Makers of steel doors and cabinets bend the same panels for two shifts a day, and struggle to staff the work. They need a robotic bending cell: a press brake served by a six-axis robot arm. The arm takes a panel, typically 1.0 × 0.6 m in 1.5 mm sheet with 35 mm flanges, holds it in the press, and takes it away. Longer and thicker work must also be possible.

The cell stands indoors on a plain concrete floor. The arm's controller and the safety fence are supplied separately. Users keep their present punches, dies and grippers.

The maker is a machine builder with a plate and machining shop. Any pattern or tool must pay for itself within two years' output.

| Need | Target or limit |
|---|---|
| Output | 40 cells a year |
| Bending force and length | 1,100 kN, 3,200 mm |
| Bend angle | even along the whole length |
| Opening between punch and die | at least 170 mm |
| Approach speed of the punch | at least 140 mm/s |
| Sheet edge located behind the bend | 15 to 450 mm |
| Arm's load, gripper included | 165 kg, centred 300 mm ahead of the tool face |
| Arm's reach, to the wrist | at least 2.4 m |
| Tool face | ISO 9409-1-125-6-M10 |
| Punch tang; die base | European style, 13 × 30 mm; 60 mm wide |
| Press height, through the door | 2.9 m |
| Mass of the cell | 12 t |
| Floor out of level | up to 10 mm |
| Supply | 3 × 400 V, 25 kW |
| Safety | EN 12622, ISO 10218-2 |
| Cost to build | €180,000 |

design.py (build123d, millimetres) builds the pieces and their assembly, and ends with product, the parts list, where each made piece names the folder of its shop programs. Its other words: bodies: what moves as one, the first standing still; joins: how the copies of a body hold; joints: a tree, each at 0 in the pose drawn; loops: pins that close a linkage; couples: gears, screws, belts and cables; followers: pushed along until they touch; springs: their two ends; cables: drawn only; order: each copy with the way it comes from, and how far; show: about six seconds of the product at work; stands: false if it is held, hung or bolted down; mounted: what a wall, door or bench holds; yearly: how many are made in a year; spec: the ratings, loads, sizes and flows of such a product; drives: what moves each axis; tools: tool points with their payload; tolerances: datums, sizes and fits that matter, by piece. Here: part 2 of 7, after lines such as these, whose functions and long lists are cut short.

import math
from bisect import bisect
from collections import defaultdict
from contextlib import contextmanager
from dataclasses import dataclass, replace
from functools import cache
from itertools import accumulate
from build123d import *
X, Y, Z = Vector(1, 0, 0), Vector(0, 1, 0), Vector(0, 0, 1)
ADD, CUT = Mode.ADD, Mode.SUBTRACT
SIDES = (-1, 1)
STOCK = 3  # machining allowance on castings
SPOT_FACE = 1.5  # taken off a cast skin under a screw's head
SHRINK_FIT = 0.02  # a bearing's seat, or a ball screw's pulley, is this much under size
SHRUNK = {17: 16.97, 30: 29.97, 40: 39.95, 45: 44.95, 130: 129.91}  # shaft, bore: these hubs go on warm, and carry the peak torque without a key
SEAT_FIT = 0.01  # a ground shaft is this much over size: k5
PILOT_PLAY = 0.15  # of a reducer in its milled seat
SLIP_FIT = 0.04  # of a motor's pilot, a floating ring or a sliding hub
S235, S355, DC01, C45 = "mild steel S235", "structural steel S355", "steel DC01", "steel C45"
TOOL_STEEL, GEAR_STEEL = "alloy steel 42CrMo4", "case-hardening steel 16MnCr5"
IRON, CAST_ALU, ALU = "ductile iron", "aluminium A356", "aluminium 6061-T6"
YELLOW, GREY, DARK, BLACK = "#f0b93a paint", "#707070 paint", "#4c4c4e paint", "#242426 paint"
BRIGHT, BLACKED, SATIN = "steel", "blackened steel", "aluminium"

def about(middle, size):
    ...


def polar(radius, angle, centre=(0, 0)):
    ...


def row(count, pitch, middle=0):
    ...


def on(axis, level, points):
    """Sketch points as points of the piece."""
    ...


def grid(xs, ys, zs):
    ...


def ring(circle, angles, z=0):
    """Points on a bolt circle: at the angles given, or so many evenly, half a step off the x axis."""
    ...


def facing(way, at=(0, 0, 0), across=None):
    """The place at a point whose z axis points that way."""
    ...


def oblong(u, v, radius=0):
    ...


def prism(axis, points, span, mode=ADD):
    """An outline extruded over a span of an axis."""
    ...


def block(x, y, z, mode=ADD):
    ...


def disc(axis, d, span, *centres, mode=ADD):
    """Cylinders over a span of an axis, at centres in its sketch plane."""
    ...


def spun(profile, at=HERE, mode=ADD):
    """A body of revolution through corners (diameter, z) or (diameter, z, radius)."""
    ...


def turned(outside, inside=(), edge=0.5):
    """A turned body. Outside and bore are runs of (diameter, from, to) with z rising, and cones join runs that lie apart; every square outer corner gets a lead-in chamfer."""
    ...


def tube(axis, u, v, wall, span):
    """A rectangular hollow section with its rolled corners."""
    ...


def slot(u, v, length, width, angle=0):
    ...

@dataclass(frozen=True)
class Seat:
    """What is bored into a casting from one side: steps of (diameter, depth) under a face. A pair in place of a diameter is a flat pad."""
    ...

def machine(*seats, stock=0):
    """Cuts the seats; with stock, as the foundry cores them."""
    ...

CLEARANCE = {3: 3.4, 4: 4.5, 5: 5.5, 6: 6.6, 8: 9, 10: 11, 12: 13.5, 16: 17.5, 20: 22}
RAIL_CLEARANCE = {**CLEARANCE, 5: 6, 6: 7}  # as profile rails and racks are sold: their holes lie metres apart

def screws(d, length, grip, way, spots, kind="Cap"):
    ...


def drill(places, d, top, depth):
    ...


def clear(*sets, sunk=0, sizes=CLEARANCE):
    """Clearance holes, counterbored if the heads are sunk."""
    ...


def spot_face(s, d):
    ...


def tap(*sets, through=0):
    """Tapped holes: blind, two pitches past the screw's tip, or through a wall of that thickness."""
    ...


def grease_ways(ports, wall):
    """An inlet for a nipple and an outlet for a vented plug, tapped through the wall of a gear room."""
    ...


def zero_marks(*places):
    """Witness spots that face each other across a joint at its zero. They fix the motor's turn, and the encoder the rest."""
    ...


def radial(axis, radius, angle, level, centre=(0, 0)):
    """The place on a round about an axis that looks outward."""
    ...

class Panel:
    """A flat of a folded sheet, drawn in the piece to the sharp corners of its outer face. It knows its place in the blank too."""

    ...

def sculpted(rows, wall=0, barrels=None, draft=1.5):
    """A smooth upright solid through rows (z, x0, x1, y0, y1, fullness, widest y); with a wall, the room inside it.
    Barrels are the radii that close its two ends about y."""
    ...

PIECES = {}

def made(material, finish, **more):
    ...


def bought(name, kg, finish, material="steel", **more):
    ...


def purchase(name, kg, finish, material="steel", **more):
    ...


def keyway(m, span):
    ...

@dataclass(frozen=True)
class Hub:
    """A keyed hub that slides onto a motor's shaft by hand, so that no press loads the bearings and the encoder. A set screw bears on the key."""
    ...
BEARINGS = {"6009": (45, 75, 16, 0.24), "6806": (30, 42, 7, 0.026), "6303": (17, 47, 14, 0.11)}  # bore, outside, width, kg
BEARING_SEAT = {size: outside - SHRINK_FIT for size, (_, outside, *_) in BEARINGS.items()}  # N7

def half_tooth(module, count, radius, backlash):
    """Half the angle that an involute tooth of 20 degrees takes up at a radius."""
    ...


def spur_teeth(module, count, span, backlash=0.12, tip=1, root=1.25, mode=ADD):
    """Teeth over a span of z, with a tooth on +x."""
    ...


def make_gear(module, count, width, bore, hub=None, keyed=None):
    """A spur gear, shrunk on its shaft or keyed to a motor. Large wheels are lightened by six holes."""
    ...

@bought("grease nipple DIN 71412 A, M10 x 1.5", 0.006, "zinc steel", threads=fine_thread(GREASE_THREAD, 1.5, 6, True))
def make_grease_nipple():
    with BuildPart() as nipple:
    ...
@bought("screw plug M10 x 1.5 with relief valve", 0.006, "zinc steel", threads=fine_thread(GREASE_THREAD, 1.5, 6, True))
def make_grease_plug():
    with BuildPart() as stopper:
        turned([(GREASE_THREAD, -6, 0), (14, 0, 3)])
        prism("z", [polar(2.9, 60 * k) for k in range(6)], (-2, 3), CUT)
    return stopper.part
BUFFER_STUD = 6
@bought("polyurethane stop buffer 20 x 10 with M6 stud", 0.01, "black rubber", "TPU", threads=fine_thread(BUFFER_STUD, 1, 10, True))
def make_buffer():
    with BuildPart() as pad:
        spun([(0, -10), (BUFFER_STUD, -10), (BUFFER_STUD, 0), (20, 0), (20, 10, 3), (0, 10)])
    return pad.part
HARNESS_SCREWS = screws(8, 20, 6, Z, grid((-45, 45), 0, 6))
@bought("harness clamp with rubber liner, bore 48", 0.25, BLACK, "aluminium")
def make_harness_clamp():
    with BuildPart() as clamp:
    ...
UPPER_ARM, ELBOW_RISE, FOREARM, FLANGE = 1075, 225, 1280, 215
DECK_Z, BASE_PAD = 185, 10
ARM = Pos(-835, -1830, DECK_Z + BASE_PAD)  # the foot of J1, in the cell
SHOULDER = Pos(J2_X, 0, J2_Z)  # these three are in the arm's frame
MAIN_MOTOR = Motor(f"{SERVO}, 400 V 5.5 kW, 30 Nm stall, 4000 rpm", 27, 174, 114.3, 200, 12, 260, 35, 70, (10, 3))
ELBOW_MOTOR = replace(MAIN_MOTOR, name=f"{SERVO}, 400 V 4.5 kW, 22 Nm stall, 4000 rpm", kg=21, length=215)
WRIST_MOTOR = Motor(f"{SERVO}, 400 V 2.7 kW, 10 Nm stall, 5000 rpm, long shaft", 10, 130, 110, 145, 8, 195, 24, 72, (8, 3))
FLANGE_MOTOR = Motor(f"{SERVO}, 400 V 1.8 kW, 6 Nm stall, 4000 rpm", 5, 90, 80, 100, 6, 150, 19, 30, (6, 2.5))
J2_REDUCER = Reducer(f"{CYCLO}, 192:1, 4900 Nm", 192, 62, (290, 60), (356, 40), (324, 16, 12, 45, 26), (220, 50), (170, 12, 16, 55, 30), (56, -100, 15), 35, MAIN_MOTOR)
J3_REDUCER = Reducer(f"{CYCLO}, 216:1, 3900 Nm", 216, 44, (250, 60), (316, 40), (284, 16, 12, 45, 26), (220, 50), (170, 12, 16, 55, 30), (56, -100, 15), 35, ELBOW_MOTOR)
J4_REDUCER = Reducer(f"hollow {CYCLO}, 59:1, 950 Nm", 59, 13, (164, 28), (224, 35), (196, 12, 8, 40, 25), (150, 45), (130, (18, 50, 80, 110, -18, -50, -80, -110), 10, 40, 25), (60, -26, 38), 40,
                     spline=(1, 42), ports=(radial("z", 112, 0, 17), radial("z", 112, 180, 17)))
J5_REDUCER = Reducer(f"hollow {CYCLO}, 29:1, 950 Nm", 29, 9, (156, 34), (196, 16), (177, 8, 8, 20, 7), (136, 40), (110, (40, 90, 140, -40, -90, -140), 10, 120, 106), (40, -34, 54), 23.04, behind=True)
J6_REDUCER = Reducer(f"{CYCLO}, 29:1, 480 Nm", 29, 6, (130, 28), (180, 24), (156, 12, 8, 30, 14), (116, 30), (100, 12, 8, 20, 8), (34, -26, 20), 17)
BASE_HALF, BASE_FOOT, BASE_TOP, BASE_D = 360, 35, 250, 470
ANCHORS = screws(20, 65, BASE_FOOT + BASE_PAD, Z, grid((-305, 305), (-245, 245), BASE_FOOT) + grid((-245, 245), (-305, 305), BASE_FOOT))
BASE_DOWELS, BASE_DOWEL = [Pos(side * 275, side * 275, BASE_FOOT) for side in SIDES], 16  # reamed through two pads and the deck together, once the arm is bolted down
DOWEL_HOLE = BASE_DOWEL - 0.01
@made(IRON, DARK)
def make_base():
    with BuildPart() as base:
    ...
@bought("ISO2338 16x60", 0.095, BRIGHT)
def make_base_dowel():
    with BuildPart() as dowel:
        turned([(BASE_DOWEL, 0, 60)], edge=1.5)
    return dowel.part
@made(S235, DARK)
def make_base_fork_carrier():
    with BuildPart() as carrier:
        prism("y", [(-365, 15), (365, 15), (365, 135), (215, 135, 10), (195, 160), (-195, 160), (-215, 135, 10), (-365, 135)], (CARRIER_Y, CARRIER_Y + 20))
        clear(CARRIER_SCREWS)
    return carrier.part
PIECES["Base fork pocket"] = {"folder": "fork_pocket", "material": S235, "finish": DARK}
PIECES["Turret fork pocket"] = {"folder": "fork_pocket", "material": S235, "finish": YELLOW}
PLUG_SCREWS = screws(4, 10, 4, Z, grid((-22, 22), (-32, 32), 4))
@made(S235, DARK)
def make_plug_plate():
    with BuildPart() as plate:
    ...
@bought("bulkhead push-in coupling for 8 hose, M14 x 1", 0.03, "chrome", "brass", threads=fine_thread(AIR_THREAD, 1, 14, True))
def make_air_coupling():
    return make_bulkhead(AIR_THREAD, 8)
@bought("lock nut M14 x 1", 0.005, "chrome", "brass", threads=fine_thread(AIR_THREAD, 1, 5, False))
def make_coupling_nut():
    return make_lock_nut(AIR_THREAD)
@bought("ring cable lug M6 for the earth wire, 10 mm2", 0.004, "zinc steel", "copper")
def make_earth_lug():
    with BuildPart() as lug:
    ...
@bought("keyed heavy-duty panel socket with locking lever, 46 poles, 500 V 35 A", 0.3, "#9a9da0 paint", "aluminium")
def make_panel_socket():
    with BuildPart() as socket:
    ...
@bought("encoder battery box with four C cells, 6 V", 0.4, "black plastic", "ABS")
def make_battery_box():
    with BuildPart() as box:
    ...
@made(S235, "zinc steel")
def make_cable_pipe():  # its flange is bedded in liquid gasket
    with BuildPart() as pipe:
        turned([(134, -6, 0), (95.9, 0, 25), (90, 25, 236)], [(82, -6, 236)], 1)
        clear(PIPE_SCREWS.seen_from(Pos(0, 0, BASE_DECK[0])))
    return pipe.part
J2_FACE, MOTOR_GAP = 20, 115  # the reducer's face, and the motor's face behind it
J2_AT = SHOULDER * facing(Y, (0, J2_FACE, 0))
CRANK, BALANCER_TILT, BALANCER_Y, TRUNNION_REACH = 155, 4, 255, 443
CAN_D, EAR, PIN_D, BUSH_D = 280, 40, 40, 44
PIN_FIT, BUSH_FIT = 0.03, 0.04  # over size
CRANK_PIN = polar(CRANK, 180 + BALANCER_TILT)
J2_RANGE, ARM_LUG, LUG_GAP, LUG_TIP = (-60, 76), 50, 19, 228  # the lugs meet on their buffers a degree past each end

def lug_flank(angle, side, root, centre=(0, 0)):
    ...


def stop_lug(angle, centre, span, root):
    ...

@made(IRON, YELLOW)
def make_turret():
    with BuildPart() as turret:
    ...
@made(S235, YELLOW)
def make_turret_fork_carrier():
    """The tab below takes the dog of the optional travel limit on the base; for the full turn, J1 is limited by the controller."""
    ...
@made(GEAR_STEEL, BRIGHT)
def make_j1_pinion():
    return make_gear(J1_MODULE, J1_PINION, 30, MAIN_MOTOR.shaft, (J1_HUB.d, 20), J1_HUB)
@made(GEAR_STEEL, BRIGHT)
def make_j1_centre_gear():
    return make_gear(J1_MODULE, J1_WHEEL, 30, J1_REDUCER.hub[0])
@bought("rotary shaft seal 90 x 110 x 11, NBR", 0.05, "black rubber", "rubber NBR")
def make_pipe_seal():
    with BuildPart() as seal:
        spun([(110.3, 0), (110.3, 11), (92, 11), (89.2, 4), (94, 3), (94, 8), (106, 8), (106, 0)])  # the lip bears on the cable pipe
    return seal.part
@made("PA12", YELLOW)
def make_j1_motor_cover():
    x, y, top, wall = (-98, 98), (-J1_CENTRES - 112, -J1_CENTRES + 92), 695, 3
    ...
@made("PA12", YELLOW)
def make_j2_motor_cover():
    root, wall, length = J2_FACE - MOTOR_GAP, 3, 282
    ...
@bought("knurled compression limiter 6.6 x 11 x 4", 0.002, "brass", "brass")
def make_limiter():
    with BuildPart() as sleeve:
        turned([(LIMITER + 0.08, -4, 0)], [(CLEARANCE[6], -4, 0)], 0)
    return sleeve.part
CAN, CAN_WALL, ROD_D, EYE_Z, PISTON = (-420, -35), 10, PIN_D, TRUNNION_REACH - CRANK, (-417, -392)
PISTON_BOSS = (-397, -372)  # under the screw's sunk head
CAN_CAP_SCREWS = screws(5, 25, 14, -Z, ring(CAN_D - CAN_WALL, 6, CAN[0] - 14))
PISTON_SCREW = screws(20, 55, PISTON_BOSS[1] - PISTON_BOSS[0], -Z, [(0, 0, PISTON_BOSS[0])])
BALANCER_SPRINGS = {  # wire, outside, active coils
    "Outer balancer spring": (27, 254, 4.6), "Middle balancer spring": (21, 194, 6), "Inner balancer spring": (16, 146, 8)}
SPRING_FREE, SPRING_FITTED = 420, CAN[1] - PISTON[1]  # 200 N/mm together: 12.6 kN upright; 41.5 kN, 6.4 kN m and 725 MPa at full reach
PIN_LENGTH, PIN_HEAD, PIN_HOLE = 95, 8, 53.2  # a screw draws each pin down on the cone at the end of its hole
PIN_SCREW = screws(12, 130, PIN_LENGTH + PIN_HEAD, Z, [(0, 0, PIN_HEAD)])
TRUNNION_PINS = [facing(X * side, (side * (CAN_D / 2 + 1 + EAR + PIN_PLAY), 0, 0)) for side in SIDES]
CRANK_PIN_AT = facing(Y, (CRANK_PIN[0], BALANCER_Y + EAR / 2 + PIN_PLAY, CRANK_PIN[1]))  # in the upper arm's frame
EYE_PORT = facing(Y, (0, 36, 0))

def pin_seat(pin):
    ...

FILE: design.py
@made(S355, YELLOW)
def make_balancer_can():
    with BuildPart() as can:
        disc("z", CAN_D, CAN)
        disc("z", CAN_D - 2 * CAN_WALL, CAN, mode=CUT)
        tap(CAN_CAP_SCREWS)
    return can.part


@made(S235, YELLOW)
def make_balancer_rib():
    with BuildPart() as rib:
        block(about(0, 12), (CAN_D / 2, CAN_D / 2 + 5), (CAN[0] + 15, CAN[1] - 15))
    return rib.part


@made(S355, YELLOW)
def make_balancer_head():
    with BuildPart() as head:
        turned([(CAN_D, CAN[1], 32), (110, 32, 50)], [(BUSH_D - SHRINK_FIT, CAN[1], 50)], 1)
        for pin in TRUNNION_PINS:
            pin_seat(pin)
    return head.part


@made(ALU, YELLOW)
def make_balancer_cap():
    with BuildPart() as cap:
        spun([(0, CAN[0]), (CAN_D, CAN[0]), (CAN_D, CAN[0] - 14), (CAN_D - 24, CAN[0] - 14), (CAN_D - 60, CAN[0] - 24), (0, CAN[0] - 24)])
        clear(CAN_CAP_SCREWS)
    return cap.part


@made(S355, BRIGHT)
def make_balancer_rod():
    with BuildPart() as rod:
        disc("z", ROD_D, (PISTON_BOSS[1], EYE_Z - 60))
        tap(PISTON_SCREW)
    return rod.part


@made(S355, YELLOW)
def make_balancer_eye():
    with BuildPart() as eye:
        prism("x", [(-28, -60), (28, -60), (36, -20), (36, 35, 34), (-36, 35, 34), (-36, -20)], about(0, EAR))
        disc("x", BUSH_D - SHRINK_FIT, about(0, EAR), mode=CUT)
        grease_ways([EYE_PORT], 18)
    return eye.part


@made(S355, BRIGHT)
def make_balancer_piston():
    with BuildPart() as piston:
        turned([(CAN_D - 2 * CAN_WALL - 1, *PISTON), (80, PISTON[1], PISTON_BOSS[1])], [(33, PISTON[0], PISTON_BOSS[0]), (CLEARANCE[20], *PISTON_BOSS)], 1)
    return piston.part


def make_balancer_spring(name):
    wire, outside, _ = BALANCER_SPRINGS[name]
    with BuildPart() as spring:
        disc("z", outside, (0, SPRING_FITTED))
        disc("z", outside - 2 * wire, (0, SPRING_FITTED), mode=CUT)
    return spring.part


for spring_name in BALANCER_SPRINGS:
    PIECES[spring_name] = {"folder": spring_name.lower().replace(" ", "_"), "material": "spring steel", "finish": BLACKED}


@bought("bronze plain bearing 40 x 44 x 40 with grease groove and holes", 0.09, "bronze", "phosphor bronze")
def make_bush():
    with BuildPart() as bush:
        outside, bore, groove = BUSH_D + BUSH_FIT, PIN_D + 0.08, about(EAR / 2, 5)
        turned([(outside, 0, groove[0]), (outside - 1.2, *groove), (outside, groove[1], EAR)], [(bore, 0, groove[0]), (bore + 1.2, *groove), (bore, groove[1], EAR)])
        disc("x", 4, about(0, 2 * BUSH_D), (0, EAR / 2), mode=CUT)
    return bush.part


@made(TOOL_STEEL, BLACKED)
def make_balancer_pin():
    with BuildPart() as pin:
        turned([(PIN_D + PIN_FIT, -PIN_LENGTH, 0), (64, 0, PIN_HEAD)], edge=1)
        clear(PIN_SCREW)
        disc("z", 6, (0, PIN_HEAD), (-26, 0), (26, 0), mode=CUT)  # for a puller
    return pin.part


# ---------------------------------------------------------------- Upper arm: the origin is on J2

J3_FACE = 108
J3_AT = facing(Y, (0, J3_FACE, 0))  # in the elbow's frame
J3_MOTOR_AT = J3_AT * Pos(0, 0, -MOTOR_GAP)
FULL, PARTING, ARM_WALL = (7, 9), 190, 14
LINK = ((-186, -186, 186, 72, 222, FULL, PARTING), (70, -172, 185, 72, 226, FULL, PARTING), (140, -132, 184, 73, 244, FULL, PARTING), (235, -86, 183, 78, 290, FULL, PARTING),
        (390, -66, 184, 96, 318, FULL, PARTING), (610, -56, 194, 130, 316, FULL, PARTING), (750, -59, 203, 150, 302, FULL, PARTING), (860, -96, 200, 158, 294, FULL, PARTING),
        (975, -148, 182, 160, 286, FULL, PARTING), (UPPER_ARM + 164, -164, 164, 160, 282, FULL, PARTING))
LINK_ENDS = (186, 164)
HUBS = ((0, J2_FACE + 44, 234), (UPPER_ARM, J3_FACE + 44, 292))  # height, inner face, outer face
HUB_MOUTH, HUB_WALL, HUB_CAP_D = 202, 36, 236
HUB_CAP_SCREWS = screws(5, 12, 3, Z, ring(219, 6, 3), "Button")
HUB_CAPS = [facing(Y, (0, outer, z)) for z, _, outer in HUBS]
LINK_TOOLING = ((60, 400), (70, 700))  # M8, for the fixture
ARM_LUG_ROOT, J3_LUG, J3_LUG_Z, J3_LUG_Y = 184, 44, (800, 862), (112, 168)
ARM_LUG_Y, CRANK_BOSS = (-10, 84), (136, BALANCER_Y - EAR / 2 - 1)
ARM_LUG_FLANKS = [tuple(map(Vector, on("y", 2, lug_flank(ARM_LUG, side, ARM_LUG_ROOT)))) for side in SIDES]
BUFFERS = [facing((b - a).cross(Y * side).normalized(), (a + b) / 2, Y) for side, (a, b) in zip(SIDES, ARM_LUG_FLANKS)] + [
    facing(X * side, (side * J3_LUG / 2, J3_LUG_Y[0] + 11, sum(J3_LUG_Z) / 2)) for side in SIDES]
LINK_SEATS = tuple(seat for z, inner, outer in HUBS for seat in (
    Seat(facing(-Y, (0, inner, z)), ((290, 0), (J2_REDUCER.out[0], 6))),
    Seat(facing(Y, (0, outer, z)), ((HUB_CAP_D + 6, 0),)),
    Seat(facing(Y, (0, inner + HUB_WALL, z)), ((HUB_MOUTH - 2, 0),))))


@cache
def upper_arm_casting():
    with BuildPart() as link:
        add(sculpted(LINK, 0, LINK_ENDS))
        add(sculpted(LINK, ARM_WALL, LINK_ENDS), mode=CUT)
        for z, inner, outer in HUBS:
            spun([(100, inner - STOCK), (284, inner - STOCK), (288, inner + 19), (280, inner + HUB_WALL + STOCK), (100, inner + HUB_WALL + STOCK)], facing(Y, (0, 0, z)))
            spun([(0, outer - 20), (240, outer - 20), (238, outer + STOCK), (0, outer + STOCK)], facing(Y, (0, 0, z)))
            disc("y", HUB_MOUTH, (inner + HUB_WALL + STOCK, outer + STOCK), (0, z), mode=CUT)
        spun([(0, CRANK_BOSS[0]), (66, CRANK_BOSS[0]), (74, PARTING), (70, CRANK_BOSS[1]), (0, CRANK_BOSS[1])], facing(Y, (CRANK_PIN[0], 0, CRANK_PIN[1])))
        stop_lug(ARM_LUG, (0, 0), ARM_LUG_Y, ARM_LUG_ROOT)
        prism("y", oblong(about(0, J3_LUG), J3_LUG_Z, 5), J3_LUG_Y)
    return link.part


@made(IRON, YELLOW)
def make_upper_arm():
    with BuildPart() as link:
        add(upper_arm_casting())
        machine(*LINK_SEATS)
        clear(J2_REDUCER.out_screws.at(J2_AT).seen_from(SHOULDER), J3_REDUCER.out_screws.at(Pos(0, 0, UPPER_ARM) * J3_AT))
        tap(HUB_CAP_SCREWS.at(*HUB_CAPS))
        pin_seat(CRANK_PIN_AT)
        drill(BUFFERS, BUFFER_STUD, 1, 13)
        zero_marks(facing(-Y, (0, 77, 200)), facing(-Y, (0, J3_LUG_Y[0], J3_LUG_Z[1] - 12)))
        disc("y", 8, (60, 330), *LINK_TOOLING, mode=CUT)
    return link.part


@made("aluminium 5052-H32", YELLOW)
def make_hub_cap():
    with BuildPart() as cap:
        disc("z", HUB_CAP_D, (0, 3))
        disc("z", 60, (0, 3), mode=CUT)
        clear(HUB_CAP_SCREWS)
    return cap.part


def make_snap_grommet(hole, barb):
    with BuildPart() as grommet:
        turned([(hole + 2 * barb, -3, 0), (hole, 0, 3), (hole + 8, 3, 7)], [(hole - 10, -3, 7)], 0)
    return grommet.part


@bought("cable grommet for a 60 hole, EPDM", 0.02, "black rubber", "rubber EPDM")
def make_grommet():
    return make_snap_grommet(60, 1.5)


@bought("cable grommet for a 22 hole, EPDM", 0.004, "black rubber", "rubber EPDM")
def make_small_grommet():
    return make_snap_grommet(22, 1)


# ---------------------------------------------------------------- Elbow: the origin is on J3

MODULE, MOTOR_GEAR, WHEEL, PINION = 2, 50, 100, 30  # the wrist's spur gears
GEAR_CASE, CASE_WALL, ELBOW_FRONT = (108, 198), 20, 253
GEAR_WIDTH, GEAR_PLANES, J4_HUB = 18, {"J5": 142, "J4": 164}, (66, 16)
MOTOR_HUB = Hub(WRIST_MOTOR, 44, 29, (6, 6))
MOTOR_SPOTS = {axis: polar(MODULE * (MOTOR_GEAR + WHEEL) / 2, angle, (0, ELBOW_RISE)) for axis, angle in (("J4", 153), ("J5", 207))}
WRIST_MOTORS = {axis: facing(X, (GEAR_CASE[0], *spot)) for axis, spot in MOTOR_SPOTS.items()}
ADAPTER_AT = facing(X, (GEAR_CASE[0] + CASE_WALL, 0, ELBOW_RISE))
ADAPTER_D, ADAPTER_LENGTH = 120, 65
J6_MOTOR_AT = ADAPTER_AT * Pos(0, 0, -ADAPTER_LENGTH)
ADAPTER_SCREWS = screws(6, 16, 6, Z, ring(136, 4, 6))
FOREARM_AT = facing(X, (ELBOW_FRONT, 0, ELBOW_RISE))
FOREARM_FLANGE, FOREARM_SPIGOT = 296, 212
FOREARM_SCREWS = screws(12, 45, 25, Z, ring(256, 12, 25))
COVER_Y, COVER_TOP, OUTLET_Y = -238, 375, -150
ELBOW_COVER_SCREWS = (screws(6, 16, 2, Z, grid(120, (-140, -40, 50), COVER_TOP), "Button"), screws(6, 16, 2, -Y, grid(127, OUTLET_Y - 2, (-105, -62)), "Button"))
OUTLET_AT = facing(-Y, (192, OUTLET_Y + 25, -12))
J3_RANGE, HORN_Y = (-72, 170), (104, 134)
J3_PORTS = tuple(radial("y", J3_REDUCER.flange[0] / 2 - 2, angle, 27) for angle in (215, 270))
CASE_PORTS = tuple(facing(-Y, (218, -146, ELBOW_RISE + z)) for z in (78, -78))
ACCESSORY_PADS = (((150, 186), -216), ((200, 236), -156))  # along x, face
ELBOW_TOOLING = ((280, -20), (335, 48), (20, 255))  # M8 through the horns, for the fixture
ELBOW_CLAMP = facing(Y, (100, HORN_Y[1], ELBOW_RISE))
ELBOW_SEATS = (
    Seat(J3_AT, ((J3_REDUCER.flange[0] + 2, 0), (J3_REDUCER.spigot[0], 62))),
    Seat(J3_MOTOR_AT * Rot(180, 0, 0), (((182, 182), 0), (MAIN_MOTOR.pilot, 30))),
    Seat(FOREARM_AT, ((FOREARM_FLANGE + 2, 0), (FOREARM_SPIGOT, 14))),
    Seat(ADAPTER_AT, ((156, 0), (ADAPTER_D, 25))),
    *(Seat(at * Rot(180, 0, 0), (((134, 134), 0), (WRIST_MOTOR.pilot, 30))) for at in WRIST_MOTORS.values()))


def horn_face(end):
    """The face of the elbow that meets the buffer on the upper arm's lug, half a degree past an end of J3."""
    aside = math.copysign(J3_LUG / 2 + 12, -end)
    return [polar(aside, -end, polar(r, -90 - end)) for r in (190, 275)]


@cache
def elbow_casting():
    back, front, drum = J3_FACE - MOTOR_GAP, J3_FACE + STOCK, J3_REDUCER.flange[0]
    rise, inner = ELBOW_RISE, GEAR_CASE[0] + CASE_WALL
    with BuildPart() as elbow:
        spun([(0, back + 2), (drum - 6, back + 2, 10), (drum, front), (0, front)], facing(Y))
        prism("y", oblong((-89, 89), (-89, 89), 16), (back - STOCK, back + 2))
        prism("x", [(-206, rise - 141, 40), (60, rise - 141, 30), (120, rise - 50, 60), (120, rise + 70, 60), (70, COVER_TOP - 2, 14), (-206, COVER_TOP - 2, 55)], (GEAR_CASE[0] + 2, GEAR_CASE[1]))
        for y, z in MOTOR_SPOTS.values():
            prism("x", oblong(about(y, 130), about(z, 130), 24), (GEAR_CASE[0] - STOCK, GEAR_CASE[0] + 2))
        spun([(0, -56), (276, -56), (280, -30), (FOREARM_FLANGE - 2, -24), (FOREARM_FLANGE - 2, STOCK), (0, STOCK)], FOREARM_AT)
        prism("y", [(112, -132), (196, -132), (252, -66), (252, 46), (112, 46)], (OUTLET_Y, -60))  # outlet box, level with the flange
        prism("y", [(112, -108), (150, -108), (240, 20, 60), (246, 110), (112, 110)], (-62, 100))  # web
        for (along, face), root in zip(ACCESSORY_PADS, (-200, -120)):
            prism("y", slot(sum(along) / 2, rise, 100, along[1] - along[0], 90), (face, root))
        disc("y", 32, (-146, -100), *(tuple(port.position)[::2] for port in CASE_PORTS))
        down, up = map(horn_face, J3_RANGE)
        prism("y", [(*down[0], 5), (*down[1], 8), (372, 62, 8), (356, 80, 8), (250, 50, 20), (190, 50, 5)], HORN_Y)  # stop horns
        prism("y", [(176, -40), (200, -40, 8), (238, 20, 8), (238, 50), (176, 50)], (88, HORN_Y[0]))
        prism("y", [(*up[0], 5), (*up[1], 8), (165, 276, 8), (165, 176, 8)], HORN_Y)
        prism("y", [(0, 140), (0, 215, 8), (112, 215), (112, 195), (45, 195, 15), (45, 140)], (88, HORN_Y[0]))
        spun([(0, back + 25), (280, back + 25, 8), (280, 36, 3), (232, 40), (232, front), (0, front)], facing(Y), CUT)
        prism("x", [(-194, rise - 128, 45), (-100, rise - 128, 40), (50, rise - 110, 40), (108, rise - 45, 60), (108, rise + 45, 60), (50, rise + 112, 40), (-100, rise + 128, 40), (-194, rise + 128, 45)],
              (inner + 5, GEAR_CASE[1] - 12), CUT)
        disc("x", 158, (inner + STOCK, inner + 5), (0, rise), mode=CUT)
        disc("x", 206, (GEAR_CASE[1] - 12, ELBOW_FRONT + STOCK), (0, rise), mode=CUT)
        prism("y", [(150, -112, 8), (190, -112, 8), (240, -56, 8), (240, 34, 8), (150, 34, 8)], (OUTLET_Y, OUTLET_Y + 25), CUT)
        prism("y", [(100, -116), (188, -116, 10), (236, -60, 10), (236, 30, 10), (100, 30)], (OUTLET_Y + 37, -72), CUT)
        prism("y", [(161, -66, 5), (226, 26, 8), (226, 68, 8), (161, 68, 8)], (-30, 101), CUT)
        prism("y", [(126, -92, 5), (143, -92, 5), (226, 26, 8), (226, 68, 8), (126, 68, 8)], (-48, -10), CUT)
        disc("y", 34, (OUTLET_Y + 25, OUTLET_Y + 37), (OUTLET_AT.position.X, OUTLET_AT.position.Z), mode=CUT)
    return elbow.part


@made(CAST_ALU, YELLOW)
def make_elbow_housing():
    with BuildPart() as elbow:
        add(elbow_casting())
        machine(*ELBOW_SEATS)
        tap(J3_REDUCER.case_screws.at(J3_AT), FOREARM_SCREWS.at(FOREARM_AT), *ELBOW_COVER_SCREWS)
        tap(ELBOW_MOTOR.screws.at(J3_MOTOR_AT), through=25)
        tap(WRIST_MOTOR.screws.at(*WRIST_MOTORS.values()), through=25)
        tap(ADAPTER_SCREWS.at(ADAPTER_AT), through=20)
        tap(PLUG_SCREWS.at(OUTLET_AT), through=12)
        tap(HARNESS_SCREWS.at(ELBOW_CLAMP))
        disc("y", 8, HORN_Y, *ELBOW_TOOLING, mode=CUT)
        drill([facing(-Y, (sum(along) / 2, face, ELBOW_RISE + z)) for along, face in ACCESSORY_PADS for z in (-30, 30)], 8, 0, 12)
        grease_ways(J3_PORTS, 20)
        grease_ways(CASE_PORTS, 88)
        zero_marks(radial("y", J3_REDUCER.flange[0] / 2, 270, J3_FACE - 8))
    return elbow.part


@made(DC01, YELLOW)
def make_elbow_cover():
    """A guard over the four motors, open toward the upper arm."""
    front, chin, waist, shoulder, bottom, back, belly = 132, 100, 58, 317, -185, -96, -120
    c = on("y", COVER_Y, [(-70, bottom), (chin, bottom), (chin, waist), (front, waist), (front, shoulder), (back, shoulder), (back, 112), (belly, 86), (belly, bottom + 55)])
    side, slope = Panel(2, c, Y), Vector(0, COVER_TOP - shoulder, COVER_TOP - shoulder)
    side.flange(c[4], c[5], slope, 6).flange(slope + c[4] - X * 6, slope + c[5] + X * 6, Y * 285)
    side.flange(c[3], c[4], Y * 30, 6)
    side.flange(c[1], c[2], Y * (OUTLET_Y - 2 - COVER_Y), 6).flange((chin, OUTLET_Y - 2, bottom + 6), (chin, OUTLET_Y - 2, waist - 6), X * 45)
    side.flange(c[0], c[1], Y * 86, 6)
    side.flange(c[5], c[6], Y * 170, 6)
    side.flange(c[7], c[8], Y * 170, 6)
    side.clear(*ELBOW_COVER_SCREWS)
    return side.fold()


@made(ALU, SATIN)
def make_j6_motor_adapter():
    with BuildPart() as adapter:
        turned([(ADAPTER_D - PILOT_PLAY, -ADAPTER_LENGTH, 0), (150, 0, 6)], [(FLANGE_MOTOR.pilot + 0.02, -ADAPTER_LENGTH, -59), (56, -59, -7), (BEARINGS["6806"][1] + SLIP_FIT, -7, 6)])  # the J5 shaft's bearing floats in it
        clear(ADAPTER_SCREWS)
        tap(FLANGE_MOTOR.screws.at(Pos(0, 0, -ADAPTER_LENGTH)))
    return adapter.part


@made(C45, BLACKED)
def make_j6_coupling():  # shrunk on the J6 shaft as its thrust collar; the motor's keyed shaft slides in it
    with BuildPart() as sleeve:
        turned([(40, 0, 52)], [(FLANGE_MOTOR.shaft + SLIP_FIT, 0, 27), (SHRUNK[17], 27, 52)])
        keyway(FLANGE_MOTOR, (0, 52))
    return sleeve.part


@made(GEAR_STEEL, BRIGHT)
def make_motor_gear():
    return make_gear(MODULE, MOTOR_GEAR, GEAR_WIDTH, WRIST_MOTOR.shaft, (MOTOR_HUB.d, GEAR_PLANES["J4"] - GEAR_PLANES["J5"]), MOTOR_HUB)


@made(GEAR_STEEL, BRIGHT)
def make_j4_shaft_gear():
    return make_gear(MODULE, WHEEL, GEAR_WIDTH, 45, J4_HUB)


@made(GEAR_STEEL, BRIGHT)
def make_j5_shaft_gear():
    return make_gear(MODULE, WHEEL, GEAR_WIDTH, 30, (35, GEAR_PLANES["J5"] - J5_SHAFT[0] - BEARINGS["6806"][2]))


# ---------------------------------------------------------------- Forearm and its three concentric shafts

FOREARM_LENGTH, FOREARM_BOSSES = 750, (153, 335, 505)
FOREARM_LAND = 232  # from here outward the flange's back is faced for its screws
HOLDER_SCREWS = screws(8, 16, 3, Y, grid(0, 84 + 3, FOREARM_BOSSES), "Button")
HOLDER_EYE = (100, 50)  # beside and above the forearm's axis
J4_AT = FOREARM_AT * Pos(0, 0, FOREARM_LENGTH)
APEX = MODULE * (PINION + WHEEL) / 2  # the neck's bevel gears meet this far behind J5
SMALL_MITRE, LARGE_MITRE = (13, 20, 26, 30, 17, 20), (27.5, 37.5, 52, 44, 30, 30)  # toe, heel and back from the apex; hub, bore and teeth
THRUST, NEEDLE, J4_BORE, J5_BORE = 4, (17, 23.04, 12), 36, 22.2  # a thrust bearing's height; a drawn cup as it is sold, before its seat sizes it
NEEDLE_SEAT, SEAT_UNDER_HUB = 22.98, 23.01  # N6; a hub that is shrunk on over a seat closes it by 0.026
SLEEVE_END = SMALL_MITRE[2] + THRUST  # from the apex
# Each shaft is held lengthwise at one end only, since the aluminium grows 0.35 more than the steel: J4 at the elbow, J5 in the neck, and J6 on the ends of J5.
J4_SHAFT = (GEAR_PLANES["J4"], ELBOW_FRONT + FOREARM_LENGTH + 20)  # from and to, in the elbow's frame
J5_SHAFT = (124, FOREARM - APEX - SLEEVE_END)
J6_SHAFT = (95, FOREARM - APEX - SMALL_MITRE[0])
J4_SPACER = (GEAR_PLANES["J4"] + GEAR_WIDTH + J4_HUB[1], ELBOW_FRONT - 8)  # from the gear's hub to the bearing
J4_SEAT, SPLINE_LENGTH, HOB_RELIEF = J4_SPACER[1] + BEARINGS["6009"][2] - J4_SHAFT[0], 55, (39.4, 12)
FOREARM_SEATS = (
    Seat(facing(-Z, (0, 0, -8)), ((FOREARM_SPIGOT + 8, 0), (BEARING_SEAT["6009"], 16), (66, 30))),
    Seat(facing(Z, (0, 0, FOREARM_LENGTH)), ((228, 0), (J4_REDUCER.spigot[0], 30))))


@cache
def forearm_casting():
    end, back = FOREARM_LENGTH, FOREARM_SCREWS.grip + SPOT_FACE
    with BuildPart() as forearm:
        spun([(58, -8 - STOCK), (FOREARM_SPIGOT + 2 * STOCK, -8 - STOCK), (FOREARM_SPIGOT + 2 * STOCK, -STOCK), (FOREARM_FLANGE, -STOCK), (FOREARM_FLANGE, back, 3), (214, back, 8), (150, 78, 90),
              (142, end - 62, 30), (190, end - 38, 6), (224, end - 36, 6), (224, end + STOCK), (150, end + STOCK), (150, end - 30, 4), (112, end - 62, 20), (114, 76, 60), (160, 20, 8), (58, 20)])  # the wall thickens toward the risers
        for z in FOREARM_BOSSES:
            spun([(0, 66), (46, 66), (34, 84, 3), (0, 84)], facing(Y, (0, 0, z)))
    return forearm.part


@made(CAST_ALU, YELLOW)
def make_forearm():
    with BuildPart() as forearm:
        add(forearm_casting())
        machine(*FOREARM_SEATS)
        spun([(FOREARM_SPIGOT - PILOT_PLAY, -12), (310, -12), (310, 0), (FOREARM_SPIGOT - PILOT_PLAY, 0)], mode=CUT)
        spun(oblong((FOREARM_LAND, 310), (FOREARM_SCREWS.grip, FOREARM_SCREWS.grip + STOCK)), mode=CUT)
        clear(FOREARM_SCREWS)
        tap(J4_REDUCER.case_screws.at(Pos(0, 0, FOREARM_LENGTH)))
        tap(HOLDER_SCREWS)
        zero_marks(radial("z", 112, 90, FOREARM_LENGTH - 10))
    return forearm.part


@bought("offset hose holder with rubber eye 20, for M8", 0.08, YELLOW)
def make_hose_holder():
    side, up = HOLDER_EYE
    with BuildPart() as holder:
        prism("z", [(-12, 84), (side - 1.5, 84), (side - 1.5, up), (side + 1.5, up), (side + 1.5, 87), (-12, 87)], (-10, 10))
        disc("z", 28, (-10, 10), HOLDER_EYE)
        disc("z", 20, (-10, 10), HOLDER_EYE, mode=CUT)
        disc("y", CLEARANCE[8], (84, 87), mode=CUT)
    return holder.part


def make_drive_shaft(runs, bore=0, needle_seats=()):
    """Runs of (diameter, length). Gears go on flush with the ends, and what follows stops on them."""
    ends = [0, *accumulate(length for _, length in runs)]
    with BuildPart() as shaft:
        outside = [(d, *span) for (d, _), span in zip(runs, zip(ends, ends[1:]))]
        turned(outside, edge=0.4 * (len(runs) == 1))
        if bore:
            disc("z", bore, (0, ends[-1]), mode=CUT)
        for d, span in zip(needle_seats, ((0, NEEDLE[2]), (ends[-1] - NEEDLE[2], ends[-1]))):
            disc("z", d, span, mode=CUT)
    return shaft.part

@made(C45, BRIGHT)
def make_j4_shaft():  # its spline slides in the reducer
    length, (module, teeth) = J4_SHAFT[1] - J4_SHAFT[0], J4_REDUCER.spline
    with BuildPart() as shaft:
        add(make_drive_shaft([(45 + SEAT_FIT, J4_SEAT), (module * (teeth + 2), length - J4_SEAT - HOB_RELIEF[1] - SPLINE_LENGTH), HOB_RELIEF]))
        spur_teeth(module, teeth, (length - SPLINE_LENGTH, length), backlash=0.02)
        disc("z", J4_BORE, (0, length), mode=CUT)
    return shaft.part


@made(S355, BRIGHT)
def make_j4_spacer():
    with BuildPart() as spacer:
        turned([(54, 0, J4_SPACER[1] - J4_SPACER[0])], [(45.2, 0, J4_SPACER[1] - J4_SPACER[0])], 0)
    return spacer.part


J5_SEATS = (GEAR_PLANES["J5"] + GEAR_WIDTH - J5_SHAFT[0], 72)  # their lengths, at the elbow and in the neck
J5_RUNS = ((30 + SEAT_FIT, J5_SEATS[0]), (29.5, J5_SHAFT[1] - J5_SHAFT[0] - sum(J5_SEATS)), (30 + SEAT_FIT, J5_SEATS[1]))


@made(C45, BRIGHT)
def make_j5_shaft():
    return make_drive_shaft(J5_RUNS, J5_BORE, (NEEDLE_SEAT, SEAT_UNDER_HUB))


@made(C45, BRIGHT)
def make_j6_shaft():  # h5, as a raceway
    return make_drive_shaft([(NEEDLE[0], J6_SHAFT[1] - J6_SHAFT[0])])


@bought("needle thrust bearing AXK1730 with two hardened washers, 17 x 30 x 4, 12 kN", 0.011, BRIGHT)
def make_thrust_bearing():  # the washers are chosen for the mesh and for 0.02 of end play
    with BuildPart() as bearing:
        turned([(29.8, 0, THRUST)], [(NEEDLE[0] + 0.08, 0, THRUST)], 0.2)
    return bearing.part


@bought("drawn-cup needle bearing HK1712", 0.012, BRIGHT)
def make_needle_bearing():
    with BuildPart() as bearing:
        turned([(NEEDLE[1], 0, NEEDLE[2])], [(NEEDLE[0] + 0.04, 0, NEEDLE[2])], 0.3)
    return bearing.part


@bought("oil-filled sintered bronze bush 17 x 22 x 20, for 6 m/s", 0.02, "bronze", "phosphor bronze")
def make_steady_bush():  # halfway along the J6 shaft, which would whirl at 3,300 rpm without it
    with BuildPart() as bush:
        turned([(22, -10, 10)], [(NEEDLE[0] + 0.15, -10, 10)])
    return bush.part


def make_mitre_gear(size):
    """One of a lapped pair, with a tooth on +x. The apex is the origin."""
    toe, heel, back, hub, bore, teeth = size
    module, slant = 2 * heel / teeth, math.sqrt(2)
    half = lambda r: half_tooth(module, teeth * slant, r, 0.15)
    flanks = [[polar(r, side * half(r), (-heel * slant, 0)) for r in (heel * slant + h * module for h in (-1.4, 0, 1))] for side in SIDES]
    ends = []
    for z in (toe, heel):
        a, b = ([Vector(p) * z / heel for p in flank] for flank in flanks)
        edges = [Edge.make_three_point_arc(*a), Edge.make_line(a[2], b[2]), Edge.make_three_point_arc(*b[::-1]), Edge.make_line(b[0], a[0])]
        ends.append(Plane((z, 0, z), (1, 0, -1), (1, 0, 1)) * Wire(edges))
    root = lambda z, more=0: (2 * (z + more) * (1 - 1.25 * module / slant / heel), (z + more) * (1 + 1.25 * module / slant / heel))
    with BuildPart() as gear:
        spun([(SHRUNK[bore], toe), root(toe / root(1)[1]), root(heel, 0.3), (root(heel, 0.3)[0], heel + 4), (hub, heel + 4), (hub, back), (SHRUNK[bore], back)])
        with PolarLocations(0, teeth):
            add(Solid.make_loft(ends, True))
        if toe > SMALL_MITRE[2]:
            disc("z", bore + 1, (toe, SLEEVE_END), mode=CUT)  # room for the thrust bearing
    return gear.part


PIECES["Large mitre gear"] = purchase("spiral mitre gear, hardened and lapped, module 2.5, 30 teeth", 0.35, BRIGHT)
PIECES["Small mitre gear"] = purchase("spiral mitre gear, hardened and lapped, module 2, 20 teeth", 0.07, BRIGHT)

# ---------------------------------------------------------------- Wrist: the origin is where J4, J5 and J6 meet

WRIST_BACK = ELBOW_FRONT + FOREARM_LENGTH + J4_REDUCER.out[1] - 5 - FOREARM
CHEEK, CHEEK_R, TAIL_R, RIM = (-138, -52), 115, 56, 10
J5_AT = facing(Y, (0, -84, 0))
J5_GEAR_Y, SIDE_GEAR = -118, 14  # outer face and width of the gears in the cheek
J6_GEAR_Y = J5_GEAR_Y - THRUST - SIDE_GEAR
CARTRIDGE, CARTRIDGE_D, CARTRIDGE_FIT = (56, 84), 80, 0.09  # from the apex; it stays tight in the aluminium when that is warm
NECK_CARTRIDGE, NECK_COLLAR = (CARTRIDGE[0], -WRIST_BACK - 5 - APEX), 5  # a slip fit; the J4 reducer's output clamps its collar
NECK, CROSS = facing(-X, (-APEX, 0, 0)), facing(-Y, (-APEX, 0, 0))
WRIST_FLANGE, COVER_GRIP = (176, 30), 5  # diameter and thickness; under the cover's screws
WRIST_FLANGE_BACK = -WRIST_BACK - APEX - WRIST_FLANGE[1]  # from the apex
WRIST_LAND, COVER_SPOT_FACE = 113, 12  # the flange's back is faced for its screws from here outward, and the cover spot-faced
WRIST_COVER_SCREWS = screws(5, 16, COVER_GRIP, -Y, [(x, CHEEK[0] - COVER_GRIP, z) for x, z in [polar(110, a) for a in range(-135, 136, 45)] + [polar(51.3, a, (-APEX, 0)) for a in (110, 180, 250)]], "Button")
HAND_Y, HAND_D, NOSE = (-48, 62), 148, (133, 168)
J6_AT = facing(X, (NOSE[1], 0, 0))
TOOL_AT = facing(X, (FLANGE, 0, 0))
CHEEK_PORTS = tuple(radial("y", CHEEK_R, angle, -120) for angle in (67.5, -67.5))
NECK_PORTS = (facing(Y, (-APEX, 52, 0)), facing(-Z, (-APEX, 0, -50)))
WRIST_SEATS = (
    Seat(facing(-X, (WRIST_BACK, 0, 0)), ((180, 0), (J4_REDUCER.out[0], 5), (92.5, 5 + NECK_COLLAR), (CARTRIDGE_D, 62))),
    Seat(facing(-Y, (-35, CHEEK[0], 0)), (((308, 236), 0),)),
    Seat(facing(-Y, (0, -100, 0)), ((J5_REDUCER.flange[0] + 1, 16), (J5_REDUCER.spigot[0], 53))),
    Seat(facing(-Y, (-APEX, -100, 0)), ((92.5, 20), (CARTRIDGE_D, 55))))


def cheek_outline(inset):
    with BuildSketch() as cheek:
        Circle(CHEEK_R - inset)
        with Locations((-APEX / 2 - 10, 0)):
            SlotCenterToCenter(APEX - 20, 2 * (TAIL_R - 0.9 * inset))
        fillet(cheek.vertices().filter_by(lambda v: -APEX + 1 < v.X < -30), 30)
    return cheek.face()


@cache
def wrist_casting():
    back, front = WRIST_FLANGE_BACK - SPOT_FACE, -WRIST_BACK - APEX + STOCK
    with BuildPart() as wrist:
        prism("y", cheek_outline(0), (CHEEK[0] - STOCK, CHEEK[1]))
        fillet(wrist.edges().group_by(Axis.Y)[-1], 8)
        spun([(0, 0), (97, 0), (98, back, 7), (WRIST_FLANGE[0], back, 4), (WRIST_FLANGE[0], front), (0, front)], NECK)
        spun([(0, -52), (100, -52, 36), (100, 60), (0, 60)], CROSS)
        prism("y", cheek_outline(RIM), (CHEEK[0] - STOCK, -100), CUT)
        spun([(0, -42), (82, -42, 28), (82, 52), (0, 52)], CROSS, CUT)
        spun([(0, 0), (81, 0), (81, 52), (0, 52)], NECK, CUT)
    return wrist.part


@made(CAST_ALU, YELLOW)
def make_wrist_housing():
    with BuildPart() as wrist:
        add(wrist_casting())
        machine(*WRIST_SEATS)
        spun(oblong((WRIST_LAND, WRIST_FLANGE[0] + 4), (WRIST_FLANGE_BACK - STOCK, WRIST_FLANGE_BACK)), NECK, CUT)
        clear(J4_REDUCER.out_screws.at(J4_AT).seen_from(Pos(FOREARM, 0, ELBOW_RISE)))
        tap(J5_REDUCER.case_screws.at(J5_AT), WRIST_COVER_SCREWS)
        grease_ways(CHEEK_PORTS + NECK_PORTS, 13)
        zero_marks(radial("x", 88, 90, WRIST_BACK + 12), radial("y", CHEEK_R, 90, CHEEK[1] - 14))
    return wrist.part


WRIST_COVER_SEATS = (Seat(facing(Y, (-35, CHEEK[0], 0)), (((308, 236), 0),)),)


@cache
def wrist_cover_casting():
    with BuildPart() as cover:
        prism("y", cheek_outline(0), (CHEEK[0] - COVER_GRIP - SPOT_FACE, CHEEK[0] + STOCK))
        spun([(0, 6), (200, 6), (194, 20, 6), (0, 20)], facing(-Y, (0, CHEEK[0], 0)))
        spun([(0, -STOCK), (186, -STOCK), (182, 14, 4), (0, 14)], facing(-Y, (0, CHEEK[0], 0)), CUT)
    return cover.part


@made(CAST_ALU, YELLOW)
def make_wrist_cover():
    with BuildPart() as cover:
        add(wrist_cover_casting())
        machine(*WRIST_COVER_SEATS)
        clear(WRIST_COVER_SCREWS)
        spot_face(WRIST_COVER_SCREWS, COVER_SPOT_FACE)
    return cover.part


def make_cartridge(span, d, collar):
    near, far = span
    with BuildPart() as cartridge:
        turned([(d, near, far - collar), (92, far - collar, far)], [(BEARING_SEAT["6806"], near, near + 7), (38, near + 7, far - 7), (BEARING_SEAT["6806"], far - 7, far)])
    return cartridge.part


@made(C45, BRIGHT)
def make_bevel_cartridge():
    return make_cartridge(CARTRIDGE, CARTRIDGE_D + CARTRIDGE_FIT, 4)


@made(C45, BRIGHT)
def make_neck_cartridge():
    return make_cartridge(NECK_CARTRIDGE, CARTRIDGE_D - SLIP_FIT, NECK_COLLAR)


@made(C45, BRIGHT)
def make_setting_ring():  # between a large mitre gear and its bearing, ground to set the mesh
    span = (LARGE_MITRE[2], CARTRIDGE[0])
    with BuildPart() as washer:
        turned([(35, *span)], [(30.2, *span)], 0)
    return washer.part


@made(C45, BRIGHT)
def make_j5_cross_sleeve():
    return make_drive_shaft([(30 + SEAT_FIT, -J5_GEAR_Y - SLEEVE_END)], J5_BORE, (SEAT_UNDER_HUB, SEAT_UNDER_HUB))


@made(C45, BRIGHT)
def make_j6_cross_shaft():  # h5, as a raceway
    return make_drive_shaft([(NEEDLE[0], -J6_GEAR_Y - SMALL_MITRE[0])])


@made(C45, BRIGHT)
def make_j6_input_shaft():
    return make_drive_shaft([(17 + SEAT_FIT, NOSE[1] + J6_REDUCER.hub[2] - SMALL_MITRE[0])])


@made(GEAR_STEEL, BRIGHT)
def make_j5_pinion():
    return make_gear(MODULE, PINION, SIDE_GEAR, 30)


@made(GEAR_STEEL, BRIGHT)
def make_j5_wheel():
    return make_gear(MODULE, WHEEL, SIDE_GEAR, J5_REDUCER.hub[0])


@made(GEAR_STEEL, BRIGHT)
def make_j6_pinion():
    return make_gear(MODULE, PINION, SIDE_GEAR, 17)


@made(GEAR_STEEL, BRIGHT)
def make_j6_wheel():
    return make_gear(MODULE, WHEEL, SIDE_GEAR, 17)


HAND_BEARING, HAND_SEAT = 50, 46.97  # the far face of the input shaft's bearing; its N7 seat holds 1.9 kN of thrust when warm, and takes 0.02 of its C4 play
HAND_PORTS = (facing(Y, (85, 51, 0)), facing(-Z, (85, 0, -51)))
BEVEL_PORT = radial("y", HAND_D / 2, -115, 0)
HAND_SEATS = (
    Seat(facing(-Y, (0, HAND_Y[0], 0)), ((HAND_D + 2, 0), (J5_REDUCER.out[0], 4))),
    Seat(facing(Y, (0, HAND_Y[1], 0)), ((HAND_D + 2, 0), (72, 10))),
    Seat(J6_AT, ((184, 0), (J6_REDUCER.spigot[0], 29))),
    Seat(facing(X, (HAND_BEARING, 0, 0)), ((HAND_SEAT, BEARINGS["6303"][2]),)))


@cache
def hand_casting():
    with BuildPart() as hand:
        spun([(0, 0), (102, 0), (102, 100, 20), (176, NOSE[0], 5), (176, NOSE[1] + STOCK), (0, NOSE[1] + STOCK)], facing(X))
        block((-1, NOSE[0] - 2), (-100, HAND_Y[0] + 1), (-100, 100), CUT)  # passes the cheek
        disc("y", HAND_D, (HAND_Y[0] - STOCK, HAND_Y[1] + STOCK))
        disc("y", 64, (HAND_Y[0] - STOCK, HAND_Y[1] + STOCK), mode=CUT)
        spun([(0, 20), (24, 20), (24, HAND_BEARING), (76, HAND_BEARING, 8), (76, NOSE[1] + STOCK), (0, NOSE[1] + STOCK)], facing(X), CUT)
    return hand.part


@made(CAST_ALU, YELLOW)
def make_hand_housing():
    with BuildPart() as hand:
        add(hand_casting())
        machine(*HAND_SEATS)
        clear(J5_REDUCER.out_screws.at(J5_AT))
        tap(J6_REDUCER.case_screws.at(J6_AT))
        grease_ways(HAND_PORTS, 16)
        grease_ways([BEVEL_PORT], 45)
        zero_marks(radial("y", HAND_D / 2, 90, HAND_Y[0] + 10), radial("x", 88, 90, NOSE[1] - 10))
    return hand.part


@bought("sealing end cap 72 x 10, NBR on steel", 0.04, "black rubber", "rubber NBR")
def make_end_cap():
    with BuildPart() as cap:
        spun([(0, 0), (72.3, 0), (72.3, -10), (66, -10), (66, -3), (0, -3)])
    return cap.part


GRIPPER_SPACER, GRIPPER_PLATE = 118, 10
TOOL_SCREWS = screws(10, 140, GRIPPER_SPACER + GRIPPER_PLATE, Z, ring(125, 6, GRIPPER_SPACER + GRIPPER_PLATE))  # ISO 9409-1-125-6-M10
TOOL_DOWEL, TOOL_RECESS = Pos(62.5, 0, 0), 80  # H7


@made(C45, BLACKED)
def make_tool_flange():
    """ISO 9409-1-125-6-M10. Its face is z = 0."""
    back = NOSE[1] + J6_REDUCER.out[1] - FLANGE
    with BuildPart() as flange:
        turned([(160, back - 4, 0)], [(J6_REDUCER.out[0], back - 4, back), (40, back, -8), (TOOL_RECESS, -8, 0)])
        clear(J6_REDUCER.out_screws.at(J6_AT).seen_from(TOOL_AT), sunk=9)
        tap(TOOL_SCREWS, through=4 - back)
        drill([TOOL_DOWEL], 9.99, 0, 4 - back)
        zero_marks(radial("z", 80, 90, -10))
    return flange.part


# ---------------------------------------------------------------- Vacuum gripper and the door panel that it holds

PLATE_TOP, BAR, BAR_Y, CUPS, CUP_FACE = GRIPPER_SPACER + GRIPPER_PLATE, 40, 105, (-310, 0, 310), 263
PANEL = (1040, 620, 35)
BAR_SCREWS = screws(8, 50, BAR, Z, grid((-100, 100), 0, BAR))
GRIPPER_BARS = [Pos(0, side * BAR_Y, PLATE_TOP) for side in SIDES]
EJECTOR_SCREWS = screws(5, 45, 36, Z, grid(112, (-40, 40), PLATE_TOP + 36))


@made(ALU, BLACK)
def make_gripper_spacer():
    with BuildPart() as spacer:
        turned([(TOOL_RECESS - SLIP_FIT, -6, 0), (150, 0, GRIPPER_SPACER)], [(46, -6, 10), (98, 10, GRIPPER_SPACER)])
        clear(TOOL_SCREWS)
        drill([TOOL_DOWEL * Rot(180, 0, 0)], 10.03, 0, 14)
    return spacer.part


@bought("ISO2338 10x26", 0.016, BRIGHT)
def make_dowel():
    with BuildPart() as dowel:
        turned([(10, 0, 26)], edge=1)
    return dowel.part


@made(ALU, BLACK)
def make_gripper_plate():
    with BuildPart() as plate:
        prism("z", oblong((-140, 140), about(0, 2 * BAR_Y + BAR + 20), 15), (GRIPPER_SPACER, PLATE_TOP))
        disc("z", 90, (GRIPPER_SPACER, PLATE_TOP), mode=CUT)
        disc("z", 36, (GRIPPER_SPACER, PLATE_TOP), *((0, side * BAR_Y) for side in SIDES), mode=CUT)
        clear(TOOL_SCREWS)
        tap(BAR_SCREWS.at(*GRIPPER_BARS), EJECTOR_SCREWS, through=GRIPPER_PLATE)
    return plate.part


@made(ALU, BLACK)
def make_gripper_bar():
    with BuildPart() as bar:
        block((-350, 350), about(0, BAR), (0, BAR))
        disc("z", CLEARANCE[16], (0, BAR), *((x, 0) for x in CUPS), mode=CUT)
        clear(BAR_SCREWS)
    return bar.part


@bought("spring plunger M16, 25 stroke, with vacuum fitting", 0.2, "chrome", threads=[{"male": True, "d": 16, "pitch": 2, "from": [0, 0, 0], "to": [0, 0, -62]}])
def make_cup_stem():
    with BuildPart() as stem:
        turned([(10, -76, -62), (16, -62, 0), (26, 0, 8), (17, 8, 56), (24, 56, 64), (14, 64, 76)], [(5, -76, 76)])
    return stem.part


@bought("bellows suction cup 80, NBR", 0.06, "#2f8f5f rubber", "rubber NBR")
def make_suction_cup():
    with BuildPart() as cup:
        spun([(13.5, -31), (34, -31), (62, -22), (44, -14), (80, -2), (80, 0), (72, 0), (34, -14), (52, -21), (13.5, -19)])
    return cup.part


@bought("compact vacuum ejector with 24 V valves and vacuum switch, 0.6 MPa", 0.45, "black plastic", "PA6")
def make_ejector():
    with BuildPart() as ejector:
        prism("z", oblong((96, 128), (-50, 50), 3), (PLATE_TOP, PLATE_TOP + 36))
        block((100, 124), (-26, 26), (PLATE_TOP + 36, PLATE_TOP + 70))
        clear(EJECTOR_SCREWS)
    return ejector.part


@bought("workpiece: door panel of 1.5 sheet steel", 9.6, "#d8d6dc paint", prop=True)
def make_door_panel():
    corners, depth, lip = on("z", 0, oblong(about(0, PANEL[0]), about(0, PANEL[1]))), PANEL[2], 24
    panel = Panel(1.5, corners, Z)
    for a, b in zip(map(Vector, corners), map(Vector, corners[1:] + corners[:1])):
        along = (b - a).normalized()
        inward, start, end = Z.cross(along), a + along * 3.5 + Z * depth, b - along * 3.5 + Z * depth
        panel.flange(a, b, Z * depth, 3.5).flange(start, end, [end + (inward - along) * lip + along * 2, start + (inward + along) * lip - along * 2])
    return panel.fold()


# ---------------------------------------------------------------- Platform

DECK_X, DECK_Y, FRAME_TUBE, JOIST, DECK = 1300, (-2425, -340), 80, 60, 20
FRAME_Z = DECK_Z - FRAME_TUBE
INNER_Y = (DECK_Y[0] + FRAME_TUBE, DECK_Y[1] - FRAME_TUBE)
FOOT_PLATE, PLATFORM_FEET = (160, 25), grid((-1200, 0, 1200), INNER_Y, 0)
JOIST_X = (*about(ARM.position.X, 550), 40, 640)  # the first two lie under the pads of the arm's base
BASE_FEET = grid(JOIST_X[:2], (ARM.position.Y - 100, ARM.position.Y + 305), 0)  # 27 kN on one at most, and 21 kN on its anchors, in a hard stop of J2


def make_frame_tube(size, wall, length):
    with BuildPart() as piece:
        tube("x", about(0, size), (0, size), wall, about(0, length))
    return piece.part


@made(S235, DARK)
def make_platform_long_tube():
    return make_frame_tube(FRAME_TUBE, 4, 2 * DECK_X)


@made(S235, DARK)
def make_platform_side_tube():
    return make_frame_tube(FRAME_TUBE, 4, INNER_Y[1] - INNER_Y[0])


@made(S235, DARK)
def make_platform_joist():
    return make_frame_tube(JOIST, 4, INNER_Y[1] - INNER_Y[0])


@made(S235, "#3a3a3c paint")
def make_deck():
    with BuildPart() as deck:
        block(about(0, 2 * (DECK_X - FRAME_TUBE)), INNER_Y, (DECK_Z - DECK, DECK_Z))
        tap(ANCHORS.at(ARM), through=DECK)
        drill([ARM * place for place in BASE_DOWELS], DOWEL_HOLE, -BASE_FOOT - BASE_PAD, DECK)
    return deck.part


@made(S235, DARK)
def make_foot_plate():
    with BuildPart() as plate:
        block(about(0, FOOT_PLATE[0]), about(0, FOOT_PLATE[0]), (0, FOOT_PLATE[1]))
        disc("z", 20, (0, FOOT_PLATE[1]), mode=CUT)
    return plate.part


@bought("anchored machine foot M20 x 70, steel base 84 for two M12 anchors, 45 kN", 0.8, BLACKED, threads=[{"male": True, "d": 20, "pitch": 2.5, "from": [0, 0, 102], "to": [0, 0, 36]}])
def make_levelling_foot():
    with BuildPart() as foot:
        spun([(0, 0), (84, 0), (84, 7), (40, 22), (28, 34), (20, 36), (20, 102), (0, 102)])
        disc("z", 13, (0, 22), (0, -30), (0, 30), mode=CUT)
        disc("z", 23, (9, 34), (0, -30), (0, 30), mode=CUT)  # flat seats for the anchors' nuts
    return foot.part


# ================================================================ The press: the origin is on the floor under the middle of the bend line

BED_HALF, BED_Y, BED_Z = 1600, 40, (55, 805)
SKIM = 0.5  # taken off a rolled face where something must lie true on it
TABLE_Y, TABLE_PLAY = BED_Y - SKIM, 0.1  # the cheeks' seats on the bed; holder and strip slide between the cheeks
FRAME_X, FRAME_BACK, FRAME_TOP, THROAT = (1350, 1410), 1380, 2265, 450
CYLINDER_X = sum(FRAME_X) / 2
CYLINDERS = [Pos(side * CYLINDER_X, 0, 0) for side in SIDES]
RAM_Y, RAM_Z, SHOULDER_Z, STROKE = 30, (1400, 2350), 1720, (-182, 18)
DIE_TOP, PUNCH_TIP = 1025, 1200
TIES = ((450, 1700), (1000, 1700), (1280, 1700), (1280, 150))  # y, z
TIE = 100


@dataclass(frozen=True)
class Guide:
    """A profile rail along x on z = 0, and its runner block."""

    size: int
    rail: tuple  # width, height, length
    fixing: tuple  # count, pitch, thread, length; fewer holes than the catalogue's
    runner: tuple  # width, length, height over the rail's base
    holes: tuple  # pitch across, pitch along, thread
    clamp: bool = False

    @property
    def rail_screws(self):
        count, pitch, d, length = self.fixing
        grip = self.rail[1] - d - 2
        return screws(d, length, grip, Z, grid(row(count, pitch), 0, grip))

    def runner_screws(self, grip):
        across, along, d = self.holes
        return screws(d, 5 * math.ceil((grip + d) / 5), grip, Z, grid(about(0, along), about(0, across), self.runner[2] + grip))

    def section(self, gap):
        w, h = self.rail[0] / 2 + gap, self.rail[1]
        half = [(w, 0), (w, 0.3 * h), (0.8 * w, 0.4 * h), (0.8 * w, 0.5 * h), (w, 0.6 * h), (w, h + gap)]
        return half + [(-u, v) for u, v in half[::-1]]


def make_rail(g):
    with BuildPart() as rail:
        prism("x", g.section(0), about(0, g.rail[2]))
        clear(g.rail_screws, sunk=g.fixing[2] + 2, sizes=RAIL_CLEARANCE)
    return rail.part


def make_runner(g):
    width, length, height = g.runner
    with BuildPart() as runner:
        block(about(0, length), about(0, width), (0.2 * g.rail[1], height))
        prism("x", g.section(0.05), about(0, length), CUT)
        tap(g.runner_screws(0), through=2 * g.holes[2])
        if g.clamp:
            disc("y", 10, (-width / 2, -g.rail[0] / 2), (0, CLAMP_HEIGHT), mode=CUT)
    return runner.part


X_GUIDE = Guide(35, (34, 29, 690), (4, 200, 8, 35), (70, 112, 55), (50, 50, 8))
Z_GUIDE = Guide(20, (20, 17.5, 2460), (8, 320, 5, 16), (44, 92, 30), (32, 50, 5))
SUPPORT_GUIDE = Guide(45, (45, 38, 3140), (8, 400, 12, 45), (86, 140, 60), (60, 60, 10), clamp=True)
CLAMP_HEIGHT = 30.4

# ---------------------------------------------------------------- Screw patterns that two pieces share

GUIDE_BAR, GUIDE_Z, NOSE_Y = (100, 30), (1330, 1740), 110
GUIDE_BAR_SCREWS = screws(12, 40, 16, -Y, grid(0, NOSE_Y - 16, row(4, 110, sum(GUIDE_Z) / 2)))
SLIPPER_Z, KEEPER, GUIDE_PLAY, SHIM = (1515, 1715), 20, 0.04, 0.5  # the play is on each side of the bar
KEEPER_Y = NOSE_Y + GUIDE_PLAY
SLIPPER_SCREWS = screws(12, 120, KEEPER_Y + KEEPER - RAM_Y, Y, grid((-68, 68), KEEPER_Y + KEEPER, row(4, 50, sum(SLIPPER_Z) / 2)))
SHOE, ROD_SEAT, ROD_END = 45, (50, 130, 42.5), 1800  # the seat's bore, outside and height
SHOE_SCREWS = screws(16, 70, SHOE, Z, grid((-135, 135), 0, SHOULDER_Z + SHOE))
CLAMP_COUNT, CLAMP_PITCH, CLAMP_WIDTH = 16, 200, 150
CLAMPS = [Pos(x, 0, 0) for x in row(CLAMP_COUNT, CLAMP_PITCH)]
CLAMP_Y, CLAMP_SEAT, CLAMP_FRONT, CLAMP_TOP = (-38, 22), SKIM - RAM_Y, -54, 1442  # the body; the ram's ground face that its tongue lies on; the plates in front
HANGER_SCREWS = screws(10, 30, CLAMP_SEAT - CLAMP_Y[0] + 6, -Y, grid((-50, 50), CLAMP_Y[0] - 6, 1422))
JAW_SCREWS = screws(10, 25, 6, -Y, grid((-50, 50), CLAMP_Y[0] - 6, 1346))
LASER_X, LASER_Z = 1810, 1450
LASER_ARMS = [Pos(0, 0, LASER_Z) * Rot(0, turn, 0) for turn in (180, 0)]
LASER_ARM_SCREWS = screws(10, 35, 20, Y, grid((1510, 1570), RAM_Y + 20, (-25, 25)))
CHEEK_Z, CHEEK_T, REAR_CHEEK_T = (730, 940), 20, 25
CHEEK_SCREWS = screws(12, 120, 2 * TABLE_Y + REAR_CHEEK_T, Y, grid(row(8, 420), TABLE_Y + REAR_CHEEK_T, 768))
SUPPORT_RAIL_AT = facing(-Y, (0, -BED_Y, 505))
